A maker of conveyor reflow ovens needs an open control board for the oven's electrical cabinet. It reads zone temperatures from three measuring cards, runs the control loops, commands outside solid-state relays for the heaters, and switches contactors, lamps and an alarm itself. It makes its own low-voltage supplies from the mains. Ovens run round the clock for years, so a fitter must be able to exchange the whole board without undoing a wire.

The oven's looms are fixed. Mains (6 ways), serial line (3 ways), switched circuits and field wiring end in 5.08 mm pluggable terminals. The cards use 50-pin and two service ports 10-pin ribbon connectors to IEC 60603-13. The panel takes M3 standoffs, 10 mm high, wherever the board needs them.

This is a middle-priced industrial product: reliability comes before the last saving, but special parts must earn their place. The maker assembles electronics and has the usual suppliers for circuit boards, wound parts, sheet metal, machining, castings, extrusions, plastics, rubber, springs, labels and finishing.

| Need | Target or limit |
|---|---|
| Volume | 2,000 a year, spares included |
| Plan size over connectors | 310 × 195 mm at most |
| Depth from panel, standoffs included | 65 mm at most |
| Mass | 1.2 kg at most |
| Mains | 115 or 230 V ±10%, 50/60 Hz, 25 W at most |
| Switched circuits | 8, 250 V, 4 A each, 14 A together |
| Heater commands; field switches read | at least 12; 16 |
| Creepage, mains to low voltage | at least 6 mm |
| Wrong plugging | no plug carrying mains or 250 V enters a low-voltage connector |
| Cabinet air | 0 to 50 °C, still, continuous duty |

**Design reasoning**

**Mains and logic on one plate**

The brief puts 250 V circuits, a mains supply and a processor on something a fitter swaps in one go. First I settle whether that is one board or two. A second board above the supply would save plan area, but my transformer stands 43.7 mm above its board. With 10 mm standoffs, two 1.6 mm boards and a 22 mm two-level terminal header on top, the pile is 79 mm against the 65 mm allowed. So it is one board, 264 × 170 × 1.6 mm, in six-layer FR4.

I zone it. The eight relays stand in a column along the left edge, contact pins outward and coil pins inward, with over 20 mm between their holes along each relay. Their terminal header is on the same edge. The mains header is on the near edge, close to the transformer's mains pins. The low-voltage pins are on the transformer's far side, towards the regulators. Cards, ports and firmware sit to the right. Nine 4 mm holes take the standoff screws, one of them beside the transformer, the heaviest thing on the board.

**A supply meant to last**

I estimate 5 V at 1.2 A for the logic and 12 V at 0.1 A for the cards, with about 20 W drawn from the mains. A bought switching supply would save about half a kilogram and accept both voltages unaided. But it puts hot high-voltage capacitors and semiconductors directly on a line shared with contactors. The mass limit leaves room for an iron transformer, so I take one, with its primary in two halves. Links in the mains plug put them in parallel for 115 V and in series for 230 V.

The core is a standard scrapless EI shape, 76.2 × 63.5 mm, with a 25.4 mm tongue stacked to 17.5 mm. With 1,736 primary turns at 230 V and 50 Hz, flux density is 230 / (4.44 × 50 × 1736 × 0.0254 × 0.0175) = 1.34 T over the gross section, about 1.38 T in the steel itself. A 14 mm stack with the same turns would run at 1.68 T gross and saturate. More turns won't fit: wire diameter squared times turns already takes 1736 × 0.212² = 78 mm² of a 112 mm² chamber, before enamel and tape.

The primary carries 0.12 A in 0.0353 mm², or 3.4 A/mm². The secondary has 158 turns of 0.71 mm wire and gives 230 × 158 / 1736 = 21 V unloaded.

The windings could go one over the other. With 6 mm of creepage round the ends, that costs 3 mm of margin at each end, leaving 26.4 mm of the 32.4 mm between the flanges. Side by side, with a 2.4 mm barrier, I keep 30 mm and need no reinforced layer between them. The barrier stands proud of the coils, and no lead passes through it. At its tightest place the path over it is 1.92 + 2.25 + 1.92 = 6.1 mm.

A 130 °C thermal cut-out is taped under the primary, ahead of both halves, for an overload too small to blow a fuse. Each mains line also has its own plug-in fuse.

**Two regulators in still air**

A linear regulator for 5 V would burn (23 − 5) × 1.2 = 22 W from a raw rail near 23 V. A step-down regulator at about 77% efficiency loses 1.8 W, so I design its sink for 2 W. That sink is a folded aluminium channel, 49 × 24 × 44.5 mm, with about 98 cm² of surface. At 10 W/m²K the rise is 2 / (10 × 0.0098) = 20 K. A stainless spring clip presses the regulator on it, so nobody has to set a screw torque. Aluminium won't take the solder, so two riveted brass tags hold the sink to the board, one on each side wall so that it can't tip either way.

The 12 V regulator loses about (27 − 12) × 0.1 = 1.5 W by my estimate, when high mains lifts the rail to 27 V. A slip-on channel of 0.46 mm aluminium grips its tab without any fastener. With 21 cm² of surface it would rise some 70 K, to about 120 °C in the hottest air, and at 5 K/W the chip is 7.5 K hotter, past its 125 °C limit. So the channel stands 38 mm tall and has about 48 cm², for a rise of 1.5 / (10 × 0.0048) = 31 K.

**Making 2,000 a year**

The core sheets are stamped, all E sheets to one outline. Bobbin and cover are injection moulded in flame-retardant glass-filled PBT. The bobbin's barrier, flanges, pin rails and core supports come out of one tool with two slides, which leaves no insulating joint to assemble. The 24,000 transformer pins are headed from brass wire, with a collar that holds the rail down on the board. Sinks, clip, tags and the core's earth strap are laser-cut and bent where needed: a press tool for each would be slow to pay back, and an extruded sink would still need cross slots and holes. The guard over the mains pins is a plain plate, routed from 0.8 mm FR4. Bends in the sinks have an inside radius of one sheet thickness. Relays, regulators, choke, connectors, fuses, cut-out and screws are bought.

**Order of assembly**

Surface parts are reflowed first. Relays, headers, fuse holders and choke follow, and the angled port headers are screwed down on spacers with lock nuts. The large sink gets its tags and clip, then its regulator slides in from below. The small sink is pushed on its regulator from above. These go in before wave soldering and washing.

The transformer is built apart: pins, windings, wraps, cut-out and tape, then the E stack through the bobbin. The I stack is pressed on bare and welded down the outer legs, the earth strap is welded to the E stack, the cover goes on, and the whole is varnished and baked with the strap's foot masked, at a heat that the 130 °C cut-out survives. Then the pin guard is glued on. The transformer is soldered in by hand. Its rails stand on 0.8 mm feet so that the joints vent and can be washed. Fuses, firmware and all labels but the transformer's come last.

**Against the brief**

- Volume: met by these processes, none of which needs a dedicated line.
- Plan size: met, 275 × 173 mm over the connectors.
- Depth: met, 10 + 1.6 + 44.5 = 56.1 mm to the top of the large sink. The lowest screw tips clear the panel by 5.7 mm.
- Mass: met by calculation at 1.07 kg, about half of it core steel.
- Mains and 25 W: to be tested; I expect 20 W. At 253 V and 50 Hz the steel reaches about 1.5 T. Changing to 115 V also means changing the fuses from 160 to 315 mA.
- Switched circuits: eight relays rated 8 A at 250 V. Track heating at 14 A together is to be tested. Neighbouring contacts have only basic insulation between them, so all eight must switch mains or none. Whether the looms keep to that is a question for the oven's maker, still to be answered.
- Commands and switches: met in terminals; the circuits behind them are to be tested. The output header has 40 terminals, and the two input headers have 32, two for each switch.
- Creepage: not yet shown. The 6.1 mm over the bobbin's barrier is nominal, with coils 7.5 mm high, and leaves 0.1 mm for moulding and winding tolerances. The barrier must get thicker or the coils lower before release. The tracks are still to be checked for 6 mm on every layer, and each transformer gets a high-voltage test.
- Wrong plugging: open until the looms' plugs are grooved. Keys in the input and output headers stop the eight-way 250 V plugs at any offset. Six free ways between them would let the six-way mains plug enter, so they leave five at most. The serial header has closed ends and takes three ways only. To keep low-voltage plugs out of the contact header, and the three-way serial plug out of the mains header, both have a key in every way, 1.6 mm to one side of where the low-voltage keys stand. Each plug needs grooves to match its own header's keys. They can be cut without undoing a wire, but the looms are fixed, so this has to be agreed with the oven's maker, who hasn't done so yet.
- Exchange without undoing a wire: met; all wiring is on plugs.
- 0 to 50 °C: to be tested. By calculation the 12 V regulator's chip reaches 50 + 31 + 7.5 = 88.5 °C, against its limit of 125 °C. Air moves slowly between the small sink's close folds, so its rise needs measuring too.
- Years of round-the-clock running: not shown. The life of the electrolytic capacitors in the heat, and of the relay contacts at 4 A, has to be worked out. The raw rail's rectifier and smoothing capacitor aren't in the model or its mass yet and must be added: the 16 V capacitors that are there can't stand the rail's 23 V.
- Cost: not costed.

Three compromises remain. The core is earthed through a standoff, because two mains lines and four primary ends fill the mains plug, and a separate wire would have to be undone. A stainless strap runs from the core to the hole beside it, where the mounting screw holds its foot down. That standoff must be metal and the panel earthed, the mains plug must come out before the screw does, and the resistance from core to panel is to be tested. The guard closes the gap between rail and core, through which a finger could reach the transformer's mains pins. The mains joints under the board stay bare, so there the closed cabinet is the guard. And the transformer's mass hangs on twelve soldered pins, which a transport test has to prove.

design.py (build123d, millimetres) builds the pieces and their assembly, and ends with product, the parts list, where each made piece names the folder of its shop programs. Its other words: joins: how the copies of a body hold; order: each copy with the way it comes from, and how far; stands: false if it is held, hung or bolted down; mounted: what a wall, door or bench holds; part_of: the larger machine; in_place: wound, tied or threaded where it sits; yearly: how many are made in a year; spec: the ratings, loads, sizes and flows of such a product; harnesses: wires and cables with their ends, holds and runs, cut to length.

FILE: design.py
"""Reflow oven CPU control board with its mains transformer and heat sinks."""
from math import acos, degrees

from build123d import *

# Board. Places count from its near corner: x along the long edge, z from the top face.
BOARD_L, BOARD_W, BOARD_T = 264, 170, 1.6
LEAD = 3.4  # leads below the top face
FOOT = 5.9  # screw tips below the top face
MOUNT_D, TOOLING_D = 4, 3
MOUNTS = [(x, y) for x in (6.5, 138, 257.5) for y in (5.3, BOARD_W - 5.3)] + [(129, 88), (257.5, 88)]
MOUNTS += [(45, 90)]  # beside the transformer, on a metal standoff that earths its core
TOOLING = [(27.5, 14.4), (259, 14.4)]

# Transformer on EI-100 laminations. Bobbin and stacks count from the middle of the core.
LEG, STACK, CORE_HOLE = 12.7, 17.5, 5.5
CORE_X, CORE_Y, CORE_Z = 69, 51.5, 22.3
CORE_HOLES = [(i * 2.5 * LEG, j * 2 * LEG) for j in (-1, 1) for i in (-1, 1)]
SPARE_HOLES = [(CORE_X + x, CORE_Y + y) for x, y in CORE_HOLES] + [(CORE_X + x, 15) for x, _ in CORE_HOLES[:2]]
BOBBIN_W, BOBBIN_L, BOBBIN_H = 47.6, 35.4, 40
FLANGE, BARRIER, DRAFT = 1.5, 2.4, 0.5
TUBE_W, TUBE_H, TUBE_R, TUBE_PLAY = 28.6, 20.6, 1.5, 0.4
CHAMBER = (BOBBIN_L - BARRIER) / 2 - FLANGE
COIL_Y = (BARRIER + CHAMBER) / 2
BUILD, WRAP_T = 7.5, 0.3  # leaves 6 mm of creepage over the barrier
RAIL_W, RAIL_L, RAIL_Y, RAIL_H, RIB_T = 46, 12.6, 16.4, 3.6, 1.4
STANDOFF_W, STANDOFF_H = 2, 0.8  # feet at the rails' ends let the solder joints vent and be washed
LEAD_SLOT_W, LEAD_SLOT_H, START_SLOT_H = 2.2, 9, CORE_Z - TUBE_H / 2  # the middle slots reach the tube
SHELF_W, SHELF_L = 16, 5  # shields the start leads from the core, with over 6 mm of creepage
START_Z, TAP_Z, LEAD_Z = START_SLOT_H - 1, START_SLOT_H - BUILD / 2, 7.6  # leads of the first, middle and last layer
PIN_D, PIN_GRIP, PIN_L, PIN_PITCH, PIN_ROW = 1, 0.01, 12, 7.62, 25.4  # knurled where the rail grips
COLLAR_D, COLLAR_H, COLLAR_Z = 1.8, 0.5, LEAD + RAIL_H - 0.05  # holds the rail down on the board
COIL_PINS = [(-j * (k - 2.5) * PIN_PITCH, j * PIN_ROW) for j in (-1, 1) for k in range(6)]
PRIMARY_NETS = {3: "L_CUT", 4: "PRI_B", 5: "PRI_A", 6: "N_FUSED"}  # 115 V from pin 3 to 5 and from 4 to 6
SECONDARY_NETS = {10: "SEC_A", 12: "SEC_B"}  # 18 V
CUTOUT_NETS = {2: "L_FUSED", 3: "L_CUT"}  # the thermal cut-out lies ahead of both halves
LEAD_ZS = {3: START_Z, 4: TAP_Z, 5: TAP_Z, 6: LEAD_Z, 10: START_Z, 12: LEAD_Z}
CUTOUT_W, CUTOUT_L, CUTOUT_T, CUTOUT_PITCH, TAPE_W = 5.2, 4.1, 2, 3.7, 6  # taped under the primary
CUTOUT_X, CUTOUT_Z = -PIN_PITCH, -(TUBE_H + CUTOUT_T) / 2 - BUILD - WRAP_T
PRIMARY_AMPS, SECONDARY_AMPS = 0.12, 1.1
COVER_W, COVER_L, COVER_H, COVER_T = 50.6, 38.2, 12.6, 1
LIP_W, LIP_L, LIP_H = 41, 4, 2
STRAP_W, STRAP_TOP, STRAP_FOOT = 8, 22, 4  # earths the core; counts from the mounting hole beside it
GUARD_W, GUARD_H, GUARD_T, GUARD_Z = 45, 12.4, 0.8, 1  # keeps fingers off the mains pins, and the gap between the feet open

# Pluggable terminal headers, pitch 5.08, pins 1 square: back face at y = 0, mouths toward +y.
PITCH, BAY_D, BAY_H, BAY_WALL, BAY_DEEP, PLUG_PLAY = 5.08, 11.5, 8.6, 1, 8, 0.3
FIELD_D, FIELD_H, FIELD_Y, PIN_Y = 21, 22, 151.3, 1.3
FIELD_X, FIELD_WAYS, OUTPUT_WAYS, MAINS_WAYS, SERIAL_WAYS = 13, 8, 20, 6, 3
KEY_W, KEY_H, KEY_ASIDE = 1.2, 1, 1.6  # coding keys: a plug enters only where its grooves match
low_voltage_keys = lambda ways: [PITCH * (k + 0.5) for k in (*range(0, ways - 1, MAINS_WAYS), ways - 1)]  # refuse mains and 250 V plugs at any offset
mains_keys = lambda ways: [PITCH * (k + 0.5) + KEY_ASIDE for k in range(ways)]  # refuse low-voltage plugs
SEAM_W, SEAM_D = 0.4, 0.3

# Ribbon headers to IEC 60603-13, pitch 2.54, pins 0.64 square, sold without levers.
GRID, POST, POST_H = 2.54, 0.64, 9.8
SHROUD_W, SHROUD_H, SHROUD_FLOOR, TOWER_H, TOWER_L = 8.6, 10.3, 3.8, 13.5, 11.5
CARD_PINS, PORT_PINS = 50, 10
SLOT_X, SLOT_YS = 198, [8 + 26.2 * k for k in range(3)]
PORT_X, PORT_YS, PORT_SCREWS = 259, (42.6, 129), (-10.9, 10.9)
SPACER_H, PORT_BACK, PORT_FRONT, HEAD_SUNK = 5, 3, 2.3, 1.5
SCREWS, SCREW_HOLE, NUT_H = [(PORT_X, y + dy) for y in PORT_YS for dy in PORT_SCREWS], 2.7, 2
CARDS, PORTS = ("J18", "J17", "J16"), ("J7", "J8")

# Other bought parts
RELAYS, RELAY_L, RELAY_W, RELAY_H, RELAY_PITCH = 8, 28.5, 10, 12.4, 10.35
RELAY_PINS = [(12.6, -3.8), (12.6, 3.8), (-9.5, 3.8), (-12.7, -3.8)]  # coil, coil, common, make
FUSE_D, FUSE_H, HOLDER_D, HOLDER_H = 8.5, 7.7, 9.4, 4.3
FUSE_PINS = [(-PITCH / 2, 0), (PITCH / 2, 0)]  # IEC 60127-3
CASE_W, CASE_T, CASE_Z, CASE_H, TAB_T, TAB_TOP = 10.1, 4.5, 3.8, 8.7, 1.3, 19  # TO-220
SWITCHER_PINS = [(1.7 * (k - 2), -2.9 if k % 2 else -6.6) for k in range(5)]
LINEAR_PINS = [(GRID * (k - 1), -2.9) for k in range(3)]
CHOKE_D, CHOKE_BORE, CHOKE_W, CHOKE_WIRE, CHOKE_TURNS = 23, 8, 10, 0.8, 26
CHOKE_PINS = [(0, -4), (0, 4)]
CAN_D, CAN_H = 6.3, 5.4
FLASH_AT, SINK_AT = (166, 102), (100.5, 109.7)
SOCKET_W, SOCKET_L, SOCKET_H, FLASH_W, FLASH_L, FLASH_H = 17.6, 20.2, 4.8, 12.4, 15, 3.4  # PLCC-32

# Heat sinks and clip: middle lines of the sheet, from the face that the regulator lies on.
SINK_T, SINK_H, FINGERS, SLIT_W, SLIT_Y = 1.21, 44.5, 8, 1.6, -12
SINK_HALF = [(13.8, SINK_T / 2), (13.8, -22.5), (24, -22.5), (24, -2.2)]
CLIP_T, CLIP_W, CLIP_R, CLIP_RIVET_Z = 0.61, 9.5, 2.5, 25.1
CLIP_PATH = [(3.8, 31), (-CLIP_T / 2, 31), (-CLIP_T / 2, 21), (-8.5, 19), (-4.42, 9.5), (-7.2, 5.5)]  # y, z
WINDOW_W, WINDOW_H, WINDOW_Z = CLIP_W + 0.4, 3.8, 30.2
RIVET_D, RIVET_HOLE = 2, 2.1
TAG_T, TAG_W, TAG_H, TAG_PIN, TAG_RIVET_Z = 0.61, 6, 12, 2.2, 8
TAG_X, TAG_Y = SINK_HALF[0][0] + SINK_T / 2, -8  # on the side walls, so that the sink can't tip either way
TAG_PINS = [(side * (TAG_X + TAG_T / 2), TAG_Y) for side in (-1, 1)]
SMALL_T, SMALL_H, GRIP = 0.46, 38, 0.2
SMALL_HALF = [(6.1, SMALL_T / 2), (6.1, -12.5), (2.6, -12.5), (2.6, GRIP - TAB_T)]
JAW_NOTCH = [(0, 0), (0, 11), (-0.7, 9.5), (-4.5, 9.5), (-4.5, 0)]  # from the tip: lead-in and room for the case

LABEL_T, LABEL_R = 0.1, 2
COIL_LABEL, STRIP_LABEL, FLASH_LABEL = (40, 25.4), (31, 6.4), (10, 10.5)

# Through-hole parts: x, y, turn, pins, drill
field_pins = lambda ways: [(PITCH * (k + 0.5 - row / 2), PIN_Y + 2 * PITCH * row) for row in (0, 1) for k in range(ways)]
edge_pins = lambda ways: field_pins(ways)[:ways]
ribbon_pins = lambda pins: [(GRID * (k // 2 - (pins - 2) / 4), GRID * (k % 2 - 0.5)) for k in range(pins)]
SEATS = {
    "J1": (92, 10.7, 180, edge_pins(MAINS_WAYS), 1.5),
    "J2": (125, 10.7, 180, edge_pins(SERIAL_WAYS), 1.5),
    "J3": (22, 15.2, 90, field_pins(FIELD_WAYS), 1.5),
    "J4": (FIELD_X, FIELD_Y, 0, field_pins(FIELD_WAYS), 1.5),
    "J11": (FIELD_X + FIELD_WAYS * PITCH, FIELD_Y, 0, field_pins(FIELD_WAYS), 1.5),  # left empty
    "J5": (FIELD_X + 2 * FIELD_WAYS * PITCH, FIELD_Y, 0, field_pins(FIELD_WAYS), 1.5),
    "J6": (147, FIELD_Y, 0, field_pins(OUTPUT_WAYS), 1.5),
    **{ref: (PORT_X, y, -90, ribbon_pins(PORT_PINS), 1) for ref, y in zip(PORTS, PORT_YS)},
    **{ref: (SLOT_X, y, 180, ribbon_pins(CARD_PINS), 1) for ref, y in zip(CARDS, SLOT_YS)},
    **{f"K{1 + k}": (16, 72.4 + RELAY_PITCH * k, 0, RELAY_PINS, 1.3) for k in range(RELAYS)},
    "F1": (49.4, 6.8, 0, FUSE_PINS, 1),
    "F2": (55.4, 14.6, 0, FUSE_PINS, 1),
    "T1": (CORE_X, CORE_Y, 0, COIL_PINS, 1.3),
    "U1": (*SINK_AT, 0, SWITCHER_PINS, 1.1),
    "HS1": (*SINK_AT, 0, TAG_PINS, 2.8),
    "U2": (48.3, 110, 0, LINEAR_PINS, 1.1),
    "L1": (88.5, 118.5, 0, CHOKE_PINS, 1.1),
}
CANS = [(55.5, 145.5, 0), (141, 152.8, 90), (251.4, 146.3, 90), (250.8, 110.5, 90), (197, 84, 0), (249, 46, 0)]
CANS += [(244.5, y, 90) for y in SLOT_YS]

UP = (Align.CENTER, Align.CENTER, Align.MIN)
DOWN = (Align.CENTER, Align.CENTER, Align.MAX)
BACK = (Align.CENTER, Align.MIN, Align.MIN)
FRONT = (Align.CENTER, Align.MAX, Align.MIN)


def on_board(x, y, z=0, turn=0):
    return Location((0, 0, FOOT), (0, 0, 90)) * Location((x, y, z), (0, 0, turn))


def seat(ref, x=0, y=0, z=0):
    return on_board(*SEATS[ref][:2], 0, SEATS[ref][2]) * Pos(x, y, z)


def mirrored(half):
    return [(-x, y) for x, y in half[::-1]] + half


def leads(pins, width, thickness, top=1):
    """Adds solder leads to the part being built."""
    with Locations([(x, y, -LEAD) for x, y in pins]):
        Box(width, thickness, LEAD + top, align=UP)


def bent_section(path, thickness, radius):
    with BuildSketch() as section:
        with BuildLine():
            FilletPolyline(path, radius=radius + thickness / 2)
        trace(line_width=thickness)
    return section.sketch


def make_main_board():
    with BuildPart() as board:
        with BuildSketch():
            Rectangle(BOARD_L, BOARD_W, align=Align.MIN)
            with Locations(MOUNTS + SPARE_HOLES):
                Circle(MOUNT_D / 2, mode=Mode.SUBTRACT)
            with Locations(TOOLING):
                Circle(TOOLING_D / 2, mode=Mode.SUBTRACT)
            with Locations(SCREWS):
                Circle(SCREW_HOLE / 2, mode=Mode.SUBTRACT)
            for x, y, turn, pins, drill in SEATS.values():
                with Locations(Location((x, y), turn)), Locations(pins):
                    Circle(drill / 2, mode=Mode.SUBTRACT)
        extrude(amount=BOARD_T)
    return board.part


def make_e_stack():
    with BuildPart() as stack:
        with BuildSketch():
            with Locations((0, LEG / 2)):
                Rectangle(6 * LEG, 4 * LEG)
            with GridLocations(3 * LEG, 0, 2, 1):
                Rectangle(LEG, 3 * LEG, mode=Mode.SUBTRACT)
            with Locations(CORE_HOLES[2:]):
                Circle(CORE_HOLE / 2, mode=Mode.SUBTRACT)
        extrude(amount=STACK / 2, both=True)
    return stack.part


def make_i_stack():
    with BuildPart() as stack:
        with BuildSketch():
            with Locations((0, -2 * LEG)):
                Rectangle(6 * LEG, LEG)
            with Locations(CORE_HOLES[:2]):
                Circle(CORE_HOLE / 2, mode=Mode.SUBTRACT)
        extrude(amount=STACK / 2, both=True)
    return stack.part


def bobbin_bore():
    """The passage for the core's tongue, drafted toward both ends."""
    with BuildPart() as bore:
        with BuildSketch(Plane.XZ):
            Rectangle(2 * LEG + TUBE_PLAY, STACK + TUBE_PLAY)
        extrude(amount=BOBBIN_L, both=True, taper=-DRAFT)
    return bore.part


def bobbin_underside():
    """The pin holes, and the gap between the rails' feet."""
    with BuildPart() as room:
        with BuildSketch(Plane.XY.offset(-CORE_Z)):
            Rectangle(RAIL_W - 2 * STANDOFF_W, 2 * (RAIL_Y + RAIL_L + 1))
        extrude(amount=STANDOFF_H, taper=5)
        with Locations([(x, y, -CORE_Z) for x, y in COIL_PINS]):
            Cylinder((PIN_D - PIN_GRIP) / 2, RAIL_H, align=UP)
    return room.part


def make_bobbin():
    rib_l, rib_h = RAIL_Y + RAIL_L - (BOBBIN_L - FLANGE) / 2, CORE_Z - (STACK + RAIL_H) / 2
    with BuildPart() as bobbin:
        with BuildSketch():  # tube
            Rectangle(TUBE_W, BOBBIN_L - FLANGE)
        extrude(amount=TUBE_H / 2, both=True, taper=DRAFT)
        along = bobbin.edges().filter_by(Axis.Y).group_by(Axis.Z)
        fillet(along[0] + along[-1], TUBE_R)
        with BuildSketch():  # flanges, and the barrier between mains and low voltage
            Rectangle(BOBBIN_W, BARRIER)
            with GridLocations(0, BOBBIN_L, 1, 2):
                Rectangle(BOBBIN_W, 2 * FLANGE)
        extrude(amount=BOBBIN_H / 2, both=True, taper=DRAFT)
        Box(2 * BOBBIN_W, BOBBIN_L, 2 * BOBBIN_H, mode=Mode.INTERSECT)
        with BuildSketch(Plane.XZ.offset(RAIL_Y)), Locations((0, -CORE_Z)):  # pin rail
            Rectangle(RAIL_W, 2 * RAIL_H)
        extrude(amount=RAIL_L, taper=DRAFT)
        split(bisect_by=Plane.XY.offset(-CORE_Z))
        with BuildSketch(Plane.XZ.offset(RAIL_Y + RAIL_L - rib_l)), Locations((0, -(STACK + rib_h) / 2)):  # ribs under the core
            with GridLocations(RAIL_W - 2 * RIB_T, 0, 2, 1):
                Rectangle(RIB_T, rib_h)
        extrude(amount=rib_l, taper=DRAFT)
        with BuildSketch(Plane.XZ.offset(BOBBIN_L / 2)), Locations((0, -TUBE_H / 2)):  # shelf: the tube's floor goes on under the core
            Rectangle(SHELF_W, (TUBE_H - STACK) / 2, align=(Align.CENTER, Align.MIN))
        extrude(amount=SHELF_L, taper=DRAFT)
        mirror(about=Plane.XZ)
        with BuildSketch(*[Plane.XZ.offset(side * (BOBBIN_L / 2 - FLANGE)) for side in (-1, 1)]):  # lead slots; the barrier stays whole
            for x, _ in COIL_PINS[:6]:
                height = START_SLOT_H if abs(x) < PIN_PITCH else LEAD_SLOT_H
                with Locations((x, height / 2 - CORE_Z)):
                    Trapezoid(LEAD_SLOT_W, height, 89)
        extrude(amount=FLANGE, both=True, mode=Mode.SUBTRACT)
        add(bobbin_bore(), mode=Mode.SUBTRACT)
        add(bobbin_underside(), mode=Mode.SUBTRACT)
    return bobbin.part


def coil_layer(inner, outer):
    with BuildPart() as layer:
        with BuildSketch(Plane.XZ):
            RectangleRounded(TUBE_W + 2 * outer, TUBE_H + 2 * outer, TUBE_R + outer)
            RectangleRounded(TUBE_W + 2 * inner, TUBE_H + 2 * inner, TUBE_R + inner, mode=Mode.SUBTRACT)
        extrude(amount=CHAMBER / 2, both=True)
    return layer.part


def make_primary_winding():
    return coil_layer(0, BUILD)


def make_secondary_winding():
    return coil_layer(0, BUILD)


def make_coil_wrap():
    return coil_layer(BUILD, BUILD + WRAP_T)


def make_thermal_cutout():
    with BuildPart() as cutout:
        Box(CUTOUT_W, CUTOUT_L, CUTOUT_T)
    return cutout.part


def make_cutout_tape():
    """Wound round the wrapped primary and drawn tight over the cut-out."""
    reach, low = BUILD + WRAP_T, CUTOUT_Z - CUTOUT_T / 2
    corners = []
    for side in (-1, 1):
        edge, centre = Vector(CUTOUT_X + side * CUTOUT_W / 2, low), Vector(side * (TUBE_W / 2 - TUBE_R), TUBE_R - TUBE_H / 2)
        swing = side * degrees(acos((TUBE_R + reach) / (edge - centre).length))
        corners += [edge, centre + (edge - centre).normalized().rotate(Axis.Z, swing) * (TUBE_R + reach)][::side]
    with BuildSketch() as wrapped:
        RectangleRounded(TUBE_W + 2 * reach, TUBE_H + 2 * reach, TUBE_R + reach)
        Polygon(*corners, (0, 0), align=None)
    with BuildPart() as tape:
        with BuildSketch(Plane.XZ):
            offset(wrapped.sketch, WRAP_T)
            add(wrapped.sketch, mode=Mode.SUBTRACT)
        extrude(amount=TAPE_W / 2, both=True)
    return tape.part


def make_coil_cover():
    with BuildPart() as cover:
        with BuildSketch():
            RectangleRounded(COVER_W, COVER_L, 1.2)
        extrude(amount=COVER_H, taper=1)
        fillet(cover.edges().group_by(Axis.Z)[-1], 1)
        with BuildSketch():  # lips that lie on the core
            Rectangle(LIP_W, COVER_L + 2 * LIP_L)
        extrude(amount=LIP_H, taper=1)
        with BuildSketch():
            RectangleRounded(COVER_W - 2 * COVER_T, COVER_L - 2 * COVER_T, 0.5)
        extrude(amount=COVER_H - COVER_T, taper=1, mode=Mode.SUBTRACT)
        fillet(cover.edges(Select.LAST).group_by(Axis.Z)[-1], 0.25)
    return cover.part


def make_earth_strap():
    """From the core's side down to the board, with its foot under a mounting screw."""
    side = CORE_Y + 2.5 * LEG - MOUNTS[-1][1] + CLIP_T / 2
    path = [(side, STRAP_TOP), (side, CLIP_T / 2), (STRAP_FOOT, CLIP_T / 2)]  # y, z
    with BuildPart() as strap:
        extrude(Plane.YZ * bent_section(path, CLIP_T, CLIP_R), STRAP_W / 2, both=True)
        with BuildSketch():
            Circle(MOUNT_D / 2)
        extrude(amount=CLIP_T, mode=Mode.SUBTRACT)
    return strap.part


def make_pin_guard():
    with BuildPart() as guard:
        Box(GUARD_W, GUARD_T, GUARD_H, align=FRONT)
    return guard.part


def make_coil_pin():
    with BuildPart() as pin:
        Cylinder(PIN_D / 2, PIN_L, align=UP)
        with Locations((0, 0, COLLAR_Z)):
            Cylinder(COLLAR_D / 2, COLLAR_H, align=UP)
    return pin.part


def make_large_heat_sink():
    with BuildPart() as sink:
        extrude(bent_section(mirrored(SINK_HALF), SINK_T, SINK_T), SINK_H, dir=(0, 0, 1))
        outer = SINK_HALF[-1][0]
        with Locations([(0, 0, k * SINK_H / FINGERS - SLIT_W / 2) for k in range(1, FINGERS)]):
            with Locations((0, SLIT_Y)):
                Box(3 * outer, outer, SLIT_W, align=FRONT, mode=Mode.SUBTRACT)
            with GridLocations(2 * outer, 0, 2, 1):
                Box(2 * SINK_T, outer, SLIT_W, align=FRONT, mode=Mode.SUBTRACT)
        extrude(Plane.XZ * sink_holes(), -SINK_T, mode=Mode.SUBTRACT)
        with BuildSketch(Plane.YZ), Locations((TAG_Y, TAG_RIVET_Z)):
            Circle(RIVET_HOLE / 2)
        extrude(amount=TAG_X, both=True, mode=Mode.SUBTRACT)
    return sink.part


def sink_holes():
    with BuildSketch() as holes:
        with Locations((0, CLIP_RIVET_Z)):
            Circle(RIVET_HOLE / 2)
        with Locations((0, WINDOW_Z)):  # keeps the clip from turning
            RectangleRounded(WINDOW_W, WINDOW_H, 0.3)
    return holes.sketch


def make_spring_clip():
    with BuildPart() as clip:
        extrude(Plane.YZ * bent_section(CLIP_PATH, CLIP_T, CLIP_R), CLIP_W / 2, both=True)
        with BuildSketch(Plane.XZ), Locations((0, CLIP_RIVET_Z)):
            Circle(RIVET_HOLE / 2)
        extrude(amount=CLIP_T, mode=Mode.SUBTRACT)
    return clip.part


def make_solder_tag():
    with BuildPart() as tag:
        with BuildSketch():
            RectangleRounded(TAG_W, TAG_H, 0.5, align=(Align.CENTER, Align.MIN))
            Rectangle(TAG_PIN, LEAD, align=(Align.CENTER, Align.MAX))
            with Locations((0, TAG_RIVET_Z)):
                Circle(RIVET_HOLE / 2, mode=Mode.SUBTRACT)
        extrude(amount=TAG_T)
    return tag.part


def make_small_heat_sink():
    with BuildPart() as sink:
        extrude(bent_section(mirrored(SMALL_HALF), SMALL_T, SMALL_T), SMALL_H, dir=(0, 0, 1))  # the jaws go on above the tab as fins
        tip_x, tip_y = SMALL_HALF[-1]
        with BuildSketch(Plane.YZ), Locations((tip_y, 0)):
            Polygon(*JAW_NOTCH, align=None)
        extrude(amount=tip_x + SMALL_T, both=True, mode=Mode.SUBTRACT)
    return sink.part


def label(size):
    with BuildPart() as film:
        with BuildSketch():
            RectangleRounded(*size, LABEL_R)
        extrude(amount=LABEL_T)
    return film.part


def make_coil_label():
    return label(COIL_LABEL)


def make_strip_label():
    return label(STRIP_LABEL)


def make_flash_label():
    return label(FLASH_LABEL)


def plug_bay(ways, end_wall=0, keys=()):
    """One level of a terminal header: mouth, keying notches and pins. Headers that stack have open ends."""
    with BuildPart() as bay:
        with Locations((ways * PITCH / 2, 0)):
            Box(ways * PITCH + 2 * end_wall, BAY_D, BAY_H, align=BACK)
        with Locations((ways * PITCH / 2, BAY_D, BAY_WALL)):
            Box(ways * PITCH + PLUG_PLAY, BAY_DEEP, BAY_H - 2 * BAY_WALL, align=FRONT, mode=Mode.SUBTRACT)
        with BuildSketch(Plane.XY.offset(BAY_H)), Locations([(x, BAY_D) for x, _ in edge_pins(ways)]):
            Trapezoid(2, 1.6, 75, rotation=180, align=(Align.CENTER, Align.MIN))
        extrude(amount=-BAY_WALL, mode=Mode.SUBTRACT)
        with Locations([(x, BAY_D - BAY_DEEP, 3.5) for x, _ in edge_pins(ways)]):
            Box(1, BAY_DEEP - 1, 1, align=BACK)
        if keys:
            with Locations([(x, BAY_D - BAY_DEEP, BAY_WALL) for x in keys]):
                Box(KEY_W, BAY_DEEP, KEY_H, align=BACK)
    return bay.part


def top_seams(ways, x=0, y=0):
    """Cuts the seams between modules of two ways into the top of a bay."""
    for k in range(2, ways - 1, 2):
        with Locations((x + k * PITCH, y, BAY_H - SEAM_D)):
            Box(SEAM_W, BAY_D, SEAM_D, align=BACK, mode=Mode.SUBTRACT)


def make_edge_header(ways, keys=()):
    with BuildPart() as header:
        add(plug_bay(ways, BAY_WALL, keys))
        top_seams(ways)
        leads(edge_pins(ways), 1, 1)
    return header.part


def make_field_header(ways, keys):
    """Two levels, half a pitch apart, in modules of two ways."""
    with BuildPart() as header:
        Box(ways * PITCH, FIELD_D - BAY_D, FIELD_H - BAY_H, align=Align.MIN)
        with Locations((0, 0, FIELD_H - BAY_H), (-PITCH / 2, FIELD_D - BAY_D, 0)):
            add(plug_bay(ways, keys=keys))
        top_seams(ways, -PITCH / 2, FIELD_D - BAY_D)
        with BuildSketch(Plane.XZ), Locations((ways * PITCH / 2, 9.5)):  # windows in the back
            with GridLocations(2 * PITCH, 9, ways // 2, 2):
                Rectangle(2.6, 3)
            with Locations((0, 9)), GridLocations(PITCH, 0, ways, 1):
                Circle(0.5)
        extrude(amount=-2, mode=Mode.SUBTRACT)
        with BuildSketch(Plane.XZ), Locations((ways * PITCH / 2, FIELD_H / 2)):  # seams
            with GridLocations(2 * PITCH, 0, ways // 2 - 1, 1):
                Rectangle(SEAM_W, FIELD_H)
        extrude(amount=-SEAM_D, mode=Mode.SUBTRACT)
        with Locations([(x, 0, z) for x in (0, ways * PITCH) for z in (3, 7, 11)]):  # joining grooves
            Box(1.6, FIELD_D - BAY_D, 1.6, align=BACK, mode=Mode.SUBTRACT)
        leads(field_pins(ways), 1, 1)
    return header.part


def shroud(pins):
    half = ribbon_pins(pins)[-1][0]
    end = half + TOWER_L
    with BuildPart() as body:
        with BuildSketch(Plane.XZ):
            Polygon(*mirrored([(end, 0), (end, 7), (end - 3, TOWER_H), (half + 3.7, TOWER_H), (half + 3.7, SHROUD_H)]), align=None)
            with Locations((end - 5.5, 5.5), (5.5 - end, 5.5)):  # pivot holes
                Circle(0.7, mode=Mode.SUBTRACT)
        extrude(amount=SHROUD_W / 2, both=True)
        with BuildSketch(Plane.XY.offset(SHROUD_FLOOR)):
            Rectangle(2 * half + 7.6, 6.4)
            Rectangle(2 * end, 4.4)  # room for levers
            with Locations((0, -SHROUD_W / 2)):  # key slot
                Rectangle(4.2, 4)
            if pins == CARD_PINS:
                with Locations((half - 2, SHROUD_W / 2), (2 - half, SHROUD_W / 2)):
                    Rectangle(2, 4)
        extrude(amount=TOWER_H, mode=Mode.SUBTRACT)
    return body.part


def make_card_contacts():
    with BuildPart() as contacts:
        leads(ribbon_pins(CARD_PINS), POST, POST, POST_H)
    return contacts.part


def make_card_header():
    with BuildPart() as header:
        add(shroud(CARD_PINS))
        add(make_card_contacts(), mode=Mode.SUBTRACT)
    return header.part


def make_port_contacts():
    with BuildPart() as contacts:
        for x, y in ribbon_pins(PORT_PINS):
            knee = SPACER_H + (SHROUD_W - POST) / 2 - y
            leads([(x, y)], POST, POST, knee + POST)
            with Locations((x, y, knee)):
                Box(POST, PORT_FRONT + POST_H - y, POST, align=BACK)
    return contacts.part


def make_port_header():
    half = ribbon_pins(PORT_PINS)[-1][0]
    with BuildPart() as header:
        add(Location((0, PORT_FRONT, SPACER_H + SHROUD_W / 2), (-90, 0, 0)) * shroud(PORT_PINS))
        with Locations((0, PORT_FRONT, SPACER_H)):
            Box(2 * (half + TOWER_L), PORT_BACK + PORT_FRONT, SHROUD_W, align=FRONT)
            Box(2 * half + 3, PORT_BACK + PORT_FRONT, SHROUD_W - 1.2, align=FRONT, mode=Mode.SUBTRACT)
        with Locations([(x, 0, SPACER_H + SHROUD_W) for x in PORT_SCREWS]):
            CounterBoreHole(SCREW_HOLE / 2, 2.6, HEAD_SUNK)
        with BuildSketch(Plane.XY.offset(SPACER_H + SHROUD_W)):  # recess between the screws
            SlotOverall(2 * half + 2, 1.6)
        extrude(amount=-SEAM_D, mode=Mode.SUBTRACT)
        add(make_port_contacts(), mode=Mode.SUBTRACT)
    return header.part


def make_relay():
    with BuildPart() as relay:
        Box(RELAY_L, RELAY_W, RELAY_H, align=UP)
        chamfer(relay.edges().group_by(Axis.Z)[-1], 0.3)
        with BuildSketch(Plane.XY.offset(RELAY_H)):  # gate mark and sealed vents
            with Locations((-3, 0)):
                Circle(0.7)
            with Locations((8, 0)), GridLocations(0, RELAY_W - 2, 1, 2):
                Rectangle(2, 2)
        extrude(amount=-0.6, mode=Mode.SUBTRACT)
        leads(RELAY_PINS, 0.6, 0.9)
    return relay.part


def make_fuse_holder():
    with BuildPart() as holder:
        Cylinder(HOLDER_D / 2, HOLDER_H, align=UP)
        with Locations([(x, y, HOLDER_H) for x, y in FUSE_PINS]):
            Hole(0.29, HOLDER_H - 0.5)
        leads(FUSE_PINS, 0.6, 0.6, 0)
    return holder.part


def make_fuse():
    with BuildPart() as fuse:
        Cylinder(FUSE_D / 2, FUSE_H, align=UP)
        fillet(fuse.edges().sort_by(Axis.Z)[-1], 0.6)
        with Locations(FUSE_PINS):
            Cylinder(0.3, HOLDER_H - 0.8, align=DOWN)
    return fuse.part


def make_regulator(pins):
    root = pins[1][1]
    with BuildPart() as regulator:
        with Locations((0, 0, CASE_Z)):
            Box(CASE_W, CASE_T, CASE_H, align=FRONT)
            Box(CASE_W, TAB_T, TAB_TOP - CASE_Z, align=FRONT)
        with Locations(Location((0, 0, TAB_TOP - 2.8), (90, 0, 0))):
            Hole(1.9)
        leads(pins, 0.8, 0.4, CASE_Z - 1.2)
        for x, y in pins:  # cranks from the case to the rows of holes
            with Locations((x, root + 0.2, CASE_Z - 1.6)):
                Box(0.8, 0.4, 1.6, align=FRONT)
                Box(0.8, root - y + 0.4, 0.4, align=FRONT)
    return regulator.part


def make_choke():
    ring, middle = (CHOKE_D - CHOKE_BORE) / 2, (CHOKE_D + CHOKE_BORE) / 4
    with BuildPart() as turn:
        with BuildSketch(Plane.YZ), Locations((-middle, 0)):
            RectangleRounded(ring, CHOKE_W, 2)
        extrude(amount=CHOKE_WIRE / 2, both=True)
    with BuildPart() as toroid:
        with BuildSketch(Plane.YZ), Locations((middle, 0)):
            RectangleRounded(ring - 2 * CHOKE_WIRE, CHOKE_W - 2 * CHOKE_WIRE, 2 - CHOKE_WIRE)
        revolve(axis=Axis.Z)
        with PolarLocations(0, CHOKE_TURNS):
            add(turn.part)
    with BuildPart() as choke:
        add(Location((0, 0, CHOKE_D / 2), (90, 0, 0)) * toroid.part)
        leads(CHOKE_PINS, 0.7, 0.7)
    return choke.part


def make_can_capacitor():
    with BuildPart() as can:
        Box(CAN_D + 0.3, CAN_D + 0.3, 1, align=UP)
        chamfer(can.edges().filter_by(Axis.Z).group_by(Axis.X)[0], 1.2)
        Cylinder(CAN_D / 2, CAN_H, align=UP)
        fillet(can.edges().sort_by(Axis.Z)[-1], 0.4)
        with GridLocations(CAN_D - 1, 0, 2, 1):
            Box(2.6, 0.7, 0.2, align=UP)
    return can.part


def make_flash_socket():
    with BuildPart() as socket:
        Box(SOCKET_W, SOCKET_L, SOCKET_H, align=UP)
        chamfer(socket.edges().filter_by(Axis.Z), 0.8)
        with BuildSketch(Plane.XY.offset(SOCKET_H)):
            Rectangle(FLASH_W - 0.04, FLASH_L - 0.04)
            with GridLocations(GRID / 2, 0, 7, 1):  # contact slots
                Rectangle(0.5, FLASH_L + 2.4)
            with GridLocations(0, GRID / 2, 1, 9):
                Rectangle(FLASH_W + 2.4, 0.5)
        extrude(amount=-FLASH_H, mode=Mode.SUBTRACT)
    return socket.part


def make_flash_memory():
    with BuildPart() as chip:
        Box(FLASH_W, FLASH_L, FLASH_H, align=DOWN)
        chamfer(chip.edges().group_by(Axis.Z)[-1], 0.6)
    return chip.part


def make_spacer():
    with BuildPart() as spacer:
        Cylinder(2.5, SPACER_H, align=UP)
        Hole(SCREW_HOLE / 2)
    return spacer.part


def make_screw():
    with BuildPart() as screw:
        Cylinder(2.5, 2.1, align=UP)
        fillet(screw.edges().sort_by(Axis.Z)[-1], 1.1)
        Cylinder(1.25, 18, align=DOWN)
        with Locations((0, 0, 2.1)), PolarLocations(0, 2, angular_range=180):
            Box(2.6, 0.6, 1.2, align=DOWN, mode=Mode.SUBTRACT)
    return screw.part


def make_nut():
    with BuildPart() as nut:
        with BuildSketch():
            RegularPolygon(2.5, 6, major_radius=False)
        extrude(amount=NUT_H)
        with Locations((0, 0, NUT_H)):  # nylon insert
            Cone(2.35, 2, 0.75, align=UP)
        Hole(1.25)
    return nut.part


def make_rivet(grip):
    with BuildPart() as rivet:
        with Locations((0, 0, -0.68)):
            Sphere(1.88)
        split(bisect_by=Plane.XY)
        mirror(about=Plane.XY.offset(-grip / 2))
        Cylinder(RIVET_D / 2, grip, align=DOWN)
    return rivet.part


if __name__ == "__main__":
    core, upright = seat("T1", z=CORE_Z), Rot(90, 0, 0)
    wrap, pin, tag, strip = make_coil_wrap(), make_coil_pin(), make_solder_tag(), make_strip_label()
    inputs, relay, can = make_field_header(FIELD_WAYS, low_voltage_keys(FIELD_WAYS)), make_relay(), make_can_capacitor()
    card, card_contacts, port, port_contacts = make_card_header(), make_card_contacts(), make_port_header(), make_port_contacts()
    holder, fuse, spacer, screw, nut = make_fuse_holder(), make_fuse(), make_spacer(), make_screw(), make_nut()
    tag_rivet = make_rivet(SINK_T + TAG_T)
    assembly = Compound(children=[
        on_board(0, 0, -BOARD_T) * make_main_board(),  # Main board-1
        core * make_bobbin(),  # Bobbin-1
        core * make_e_stack(),  # E stack-1
        core * make_i_stack(),  # I stack-1
        core * Pos(0, -COIL_Y) * make_primary_winding(),  # Primary winding-1
        core * Pos(0, COIL_Y) * make_secondary_winding(),  # Secondary winding-1
        *[core * Pos(0, y) * wrap for y in (-COIL_Y, COIL_Y)],  # Coil wrap
        core * Pos(CUTOUT_X, -COIL_Y, CUTOUT_Z) * make_thermal_cutout(),  # Thermal cut-out-1
        core * Pos(0, -COIL_Y) * make_cutout_tape(),  # Cut-out tape-1
        *[seat("T1", x, y, -LEAD) * pin for x, y in COIL_PINS],  # Coil pin
        core * Pos(0, 0, STACK / 2) * make_coil_cover(),  # Coil cover-1
        core * Pos(0, 0, STACK / 2 + COVER_H) * make_coil_label(),  # Coil label-1
        on_board(*MOUNTS[-1]) * make_earth_strap(),  # Earth strap-1
        seat("T1", 0, -RAIL_Y - RAIL_L, GUARD_Z) * make_pin_guard(),  # Pin guard-1
        seat("U1") * make_large_heat_sink(),  # Large heat sink-1
        seat("U1") * make_spring_clip(),  # Spring clip-1
        seat("U1", 0, -CLIP_T, CLIP_RIVET_Z) * upright * make_rivet(SINK_T + CLIP_T),  # Clip rivet-1
        *[seat("U1", side * TAG_X, TAG_Y) * Rot(0, 0, 90 * side) * upright * tag for side in (-1, 1)],  # Solder tag
        *[seat("U1", side * (TAG_X - SINK_T), TAG_Y, TAG_RIVET_Z) * Rot(0, -90 * side, 0) * tag_rivet for side in (-1, 1)],  # Tag rivet
        seat("U1") * make_regulator(SWITCHER_PINS),  # Switching regulator-1
        seat("U2") * make_regulator(LINEAR_PINS),  # Linear regulator-1
        seat("U2", 0, -GRIP / 2, CASE_Z) * make_small_heat_sink(),  # Small heat sink-1
        seat("L1") * make_choke(),  # Choke-1
        *[seat(f"K{k}") * relay for k in range(1, RELAYS + 1)],  # Relay
        seat("J1") * make_edge_header(MAINS_WAYS, mains_keys(MAINS_WAYS)),  # Mains header-1
        seat("J2") * make_edge_header(SERIAL_WAYS),  # Serial header-1
        seat("J3") * make_field_header(FIELD_WAYS, mains_keys(FIELD_WAYS)),  # Field header-1
        *[seat(ref) * inputs for ref in ("J4", "J5")],  # Input header
        seat("J6") * make_field_header(OUTPUT_WAYS, low_voltage_keys(OUTPUT_WAYS)),  # Output header-1
        *[seat(ref) * card for ref in CARDS],  # Card header
        *[seat(ref) * card_contacts for ref in CARDS],  # Card header pins
        *[seat(ref) * port for ref in PORTS],  # Port header
        *[seat(ref) * port_contacts for ref in PORTS],  # Port header pins
        *[on_board(x, y) * spacer for x, y in SCREWS],  # Spacer
        *[on_board(x, y, SPACER_H + SHROUD_W - HEAD_SUNK) * screw for x, y in SCREWS],  # Screw
        *[on_board(x, y, -BOARD_T) * Rot(180, 0, 0) * nut for x, y in SCREWS],  # Nut
        *[seat(ref) * holder for ref in ("F1", "F2")],  # Fuse holder
        *[seat(ref, z=HOLDER_H) * fuse for ref in ("F1", "F2")],  # Fuse
        *[on_board(x, y, 0, turn) * can for x, y, turn in CANS],  # Can capacitor
        on_board(*FLASH_AT) * make_flash_socket(),  # Flash socket-1
        on_board(*FLASH_AT, SOCKET_H) * make_flash_memory(),  # Flash memory-1
        on_board(*FLASH_AT, SOCKET_H) * make_flash_label(),  # Flash label-1
        *[seat(ref, FIELD_WAYS * PITCH / 2, 4, FIELD_H) * strip for ref in ("J3", "J4")],  # Header label
        on_board(253, 67, 0, 90) * strip,  # Board label-1
    ])


def copies(name, count=1):
    return [f"{name}-{k + 1}" for k in range(count)]


def put(names, way=(0, 0, 1), travel=50):
    return {"put": names, "from": way, "travel": travel}


def made(folder, material, finish, **more):
    return {"folder": folder, "material": material, "finish": finish, **more}


def bought(name, finish, grams, **more):
    return {"bought": name, "finish": finish, "grams": grams, **more}


def lead_out(name, piece, root, number, pin_z, length, net, wire, amps):
    """A sleeved end, from its root through the slot in the flange to its pin."""
    x, y = COIL_PINS[number - 1]
    side, dip = y / PIN_ROW, 0.5 if root[2] == START_Z else 0  # start leads are dressed down, away from the core
    return {"name": f"{name} {number}", "after": "Cut-out tape-1",
            "ends": {"coil": {"on": piece, "by": "lead", "at": seat("T1", *root).position, "out": [-side, 0, -dip]},
                     "pin": {"on": f"Coil pin-{number}", "by": "solder", "at": seat("T1", x, y - side * PIN_D / 2, pin_z).position, "out": [side, 0, 0]}},
            "runs": [["coil", length, "pin"]], "wires": [[net, "coil.1", "pin.1", wire, amps]]}


def coil_lead(winding, number, *wire):
    x, y = COIL_PINS[number - 1]
    root = (x, y / PIN_ROW * (BOBBIN_L / 2 - FLANGE), LEAD_ZS[number])
    return lead_out("Lead", winding, root, number, LEAD_Z, 9 if LEAD_ZS[number] == START_Z else 8, *wire)


def cutout_lead(side, number, *wire):
    root = (CUTOUT_X + side * CUTOUT_PITCH / 2, -COIL_Y - CUTOUT_L / 2, CORE_Z + CUTOUT_Z)
    return lead_out("Cut-out lead", "Thermal cut-out-1", root, number, LEAD_Z - 2, 15, *wire)


INSERTED = [*copies("Relay", RELAYS), *copies("Input header", 2), *copies("Fuse holder", 2),
            "Field header-1", "Output header-1", "Mains header-1", "Serial header-1", "Choke-1"]
REFLOWED = [*copies("Can capacitor", len(CANS)), "Flash socket-1"]
SOLDERED = [*INSERTED, *REFLOWED, *copies("Coil pin", len(COIL_PINS)), *copies("Solder tag", 2), *copies("Card header pins", 3),
            *copies("Port header pins", 2), "Switching regulator-1", "Linear regulator-1"]

product = {
    "name": "Reflow oven CPU control board",
    "yearly": 2000,
    "part_of": "reflow oven",
    "stands": False,
    "mounted": ["Main board-1"],  # on the oven's standoffs, one at each of the nine mounting holes
    "pieces": {
        "Main board": made("main_board", "FR4", "green"),
        "Bobbin": made("bobbin", "PBT-GF30 V0", "black plastic"),
        "E stack": made("e_stack", "electrical steel M400-50A", "#7a5622 varnish"),
        "I stack": made("i_stack", "electrical steel M400-50A", "#7a5622 varnish"),
        "Primary winding": made("primary_winding", "copper winding", "copper"),
        "Secondary winding": made("secondary_winding", "copper winding", "copper"),
        "Coil wrap": made("coil_wrap", "insulation winding", "black plastic"),
        "Cut-out tape": made("cutout_tape", "insulation winding", "black plastic"),
        "Coil pin": made("coil_pin", "brass C260", "tin"),
        "Coil cover": made("coil_cover", "PBT-GF30 V0", "black plastic"),
        "Large heat sink": made("large_heat_sink", "aluminium 5052-H32", "#1b1b1e anodised"),
        "Small heat sink": made("small_heat_sink", "aluminium 5052-H32", "#1b1b1e anodised", flexible=True),
        "Spring clip": made("spring_clip", "stainless spring steel 301", "stainless steel", flexible=True),
        "Solder tag": made("solder_tag", "brass C260", "tin"),
        "Earth strap": made("earth_strap", "stainless spring steel 301", "stainless steel"),
        "Pin guard": made("pin_guard", "FR4", "green"),
        "Coil label": made("coil_label", "polyester film", "white plastic"),
        "Flash label": made("flash_label", "polyester film", "white plastic"),
        "Header label": made("strip_label", "polyester film", "white plastic"),
        "Board label": made("strip_label", "polyester film", "#f5a50a plastic"),
        "Switching regulator": bought("step-down regulator LM2576T-5, 5 V 3 A, TO-220", "black plastic", 2),
        "Linear regulator": bought("regulator L7812CV-DG, 12 V 1 A, TO-220 dual gauge, tab 1.23 to 1.32", "black plastic", 2),
        "Thermal cut-out": bought("radial thermal fuse 130 C, 250 V 1 A, insulated leads", "white plastic", 0.3),
        "Choke": bought("toroid choke 100 uH 3 A", "#8e1c1c paint", 16),
        "Relay": bought("sealed board relay, coil 18 V 0.22 W (12.7 to 34 V), make contact 8 A 250 V, 85 C", "#282c3a plastic", 8),
        "Mains header": bought("pluggable terminal header 5.08, 6 ways, 250 V 12 A, keyed in every way", "#303036 plastic", 3),
        "Serial header": bought("pluggable terminal header 5.08, 3 ways", "#303036 plastic", 1.5),
        "Field header": bought("two-level pluggable terminal header 5.08, 2 x 8 ways, keyed in every way", "#5fb05c plastic", 14),
        "Input header": bought("two-level pluggable terminal header 5.08, 2 x 8 ways, coded", "#5fb05c plastic", 14),
        "Output header": bought("two-level pluggable terminal header 5.08, 2 x 20 ways, coded", "#5fb05c plastic", 35),
        "Card header": bought("shrouded header 2.54, 2 x 25, straight", "black plastic", 6),
        "Card header pins": bought("shrouded header 2.54, 2 x 25, straight", "gold", 2.3, material="brass C260"),
        "Port header": bought("shrouded header 2.54, 2 x 5, angled", "#c2c0b6 plastic", 3.5),
        "Port header pins": bought("shrouded header 2.54, 2 x 5, angled", "tin", 0.9, material="brass C260"),
        "Fuse holder": bought("board holder for a radial fuse, pitch 5.08", "black plastic", 0.5),
        "Fuse": bought("radial fuse T160 mA 250 V", "#332e2e plastic", 0.7),  # T315 mA where the plug is linked for 115 V
        "Can capacitor": bought("surface-mount electrolytic capacitor 47 uF 16 V, 6.3 x 5.4", "aluminium", 0.3),
        "Flash socket": bought("surface-mount chip socket PLCC-32", "black plastic", 1.5),
        "Flash memory": bought("flash memory 128 K x 8, PLCC-32", "black plastic", 1.1),
        "Spacer": bought("round spacer M2.5 x 5, bore 2.7, outside 5, nylon", "dark grey plastic", 0.1, material="PA6"),
        "Screw": {"bought": "ISO7045 M2.5x18"},
        "Nut": {"bought": "ISO10511 M2.5"},
        "Clip rivet": {"bought": f"RIVET {RIVET_D}x{SINK_T + CLIP_T:.2f}"},
        "Tag rivet": {"bought": f"RIVET {RIVET_D}x{SINK_T + TAG_T:.2f}"},
    },
    "joins": [
        *[[name, "Main board-1", "solder"] for name in SOLDERED],
        *[[name, "Bobbin-1", "press"] for name in copies("Coil pin", len(COIL_PINS))],
        *[[name, "Bobbin-1", "glue"] for name in ("Primary winding-1", "Secondary winding-1", "E stack-1", "I stack-1")],
        ["Coil wrap-1", "Primary winding-1", "glue"], ["Coil wrap-2", "Secondary winding-1", "glue"],
        ["Thermal cut-out-1", "Coil wrap-1", "glue"], ["Cut-out tape-1", "Coil wrap-1", "glue"],
        ["Coil cover-1", "E stack-1", "glue"], ["Coil cover-1", "I stack-1", "glue"],
        ["I stack-1", "E stack-1", "weld"],  # pressed shut bare; a TIG seam without filler down the outside of each outer leg
        ["Earth strap-1", "E stack-1", "weld"], ["Pin guard-1", "Bobbin-1", "glue"],
        ["Small heat sink-1", "Linear regulator-1", "clamp"],
        ["Fuse-1", "Fuse holder-1", "press"], ["Fuse-2", "Fuse holder-2", "press"], ["Flash memory-1", "Flash socket-1", "press"],
        ["Coil label-1", "Coil cover-1", "glue"], ["Flash label-1", "Flash memory-1", "glue"], ["Board label-1", "Main board-1", "glue"],
        ["Header label-1", "Field header-1", "glue"], ["Header label-2", "Input header-1", "glue"],
    ],
    "harnesses": [
        *[coil_lead("Primary winding-1", k, net, "AWG30 PTFE black", PRIMARY_AMPS) for k, net in PRIMARY_NETS.items()],
        *[coil_lead("Secondary winding-1", k, net, "AWG22 PTFE black", SECONDARY_AMPS) for k, net in SECONDARY_NETS.items()],
        *[cutout_lead(side, k, net, "AWG24 PTFE white", 2 * PRIMARY_AMPS) for side, (k, net) in zip((-1, 1), CUTOUT_NETS.items())],
    ],
    "order": [
        # The board comes with its chips and small parts, also those that are wave-soldered later
        put(["Main board-1"]), put(REFLOWED), put(INSERTED),
        *[put([f"Card header-{k}", f"Card header pins-{k}"]) for k in (1, 2, 3)],
        put(copies("Spacer", 4)),
        *[put([f"Port header-{k}", f"Port header pins-{k}"]) for k in (1, 2)],
        put(copies("Screw", 4)), put(copies("Nut", 4), (0, 0, -1)),
        {"group": "switcher", "steps": [
            put(["Large heat sink-1"]), put(copies("Solder tag", 2), (0, 0, -1)),
            *[{"put": [name], "path": [[0, y, 0], [0, 0, -20]]} for name, y in zip(copies("Tag rivet", 2), (8, -8))],
            put(["Spring clip-1"], (1, 0, 0)), put(["Clip rivet-1"], (1, 0, 0)), put(["Switching regulator-1"], (0, 0, -1))]},
        put(["@switcher"]),
        {"group": "linear", "steps": [put(["Linear regulator-1"]), put(["Small heat sink-1"])]},
        put(["@linear"]),
        {"group": "transformer", "steps": [
            put(["Bobbin-1"]), put(copies("Coil pin", len(COIL_PINS))),
            *[{"put": [name], "in_place": "wound"} for name in ("Primary winding-1", "Secondary winding-1", *copies("Coil wrap", 2))],
            put(["Thermal cut-out-1"], (0, 0, -1)), {"put": ["Cut-out tape-1"], "in_place": "wound"},
            put(["E stack-1"], (-1, 0, 0), 70), put(["I stack-1"], (1, 0, 0)), put(["Earth strap-1"], (-1, 0, 0)),
            put(["Coil cover-1"]), put(["Pin guard-1"], (1, 0, 0)), put(["Coil label-1"])]},
        put(["@transformer"]),
        put([*copies("Fuse", 2), "Flash memory-1"]),
        put([*copies("Header label", 2), "Flash label-1", "Board label-1"]),
    ],
    "spec": {
        "volts": 230, "watts": 20, "grams": 1070, "range_c": [0, 50], "size": [275, 173, 50.4], "vacuum": [], "wetted": [],
        "mates": [["Mains header-1", "pluggable 5.08, 6 ways"], ["Serial header-1", "pluggable 5.08, 3 ways"],
                  *[[name, "pluggable 5.08, 2 x 8 ways"] for name in ("Field header-1", *copies("Input header", 2))],
                  ["Output header-1", "pluggable 5.08, 2 x 20 ways"],
                  *[[name, "IEC 60603-13, 50 pins"] for name in copies("Card header", 3)],
                  *[[name, "IEC 60603-13, 10 pins"] for name in copies("Port header", 2)]],
    },
}
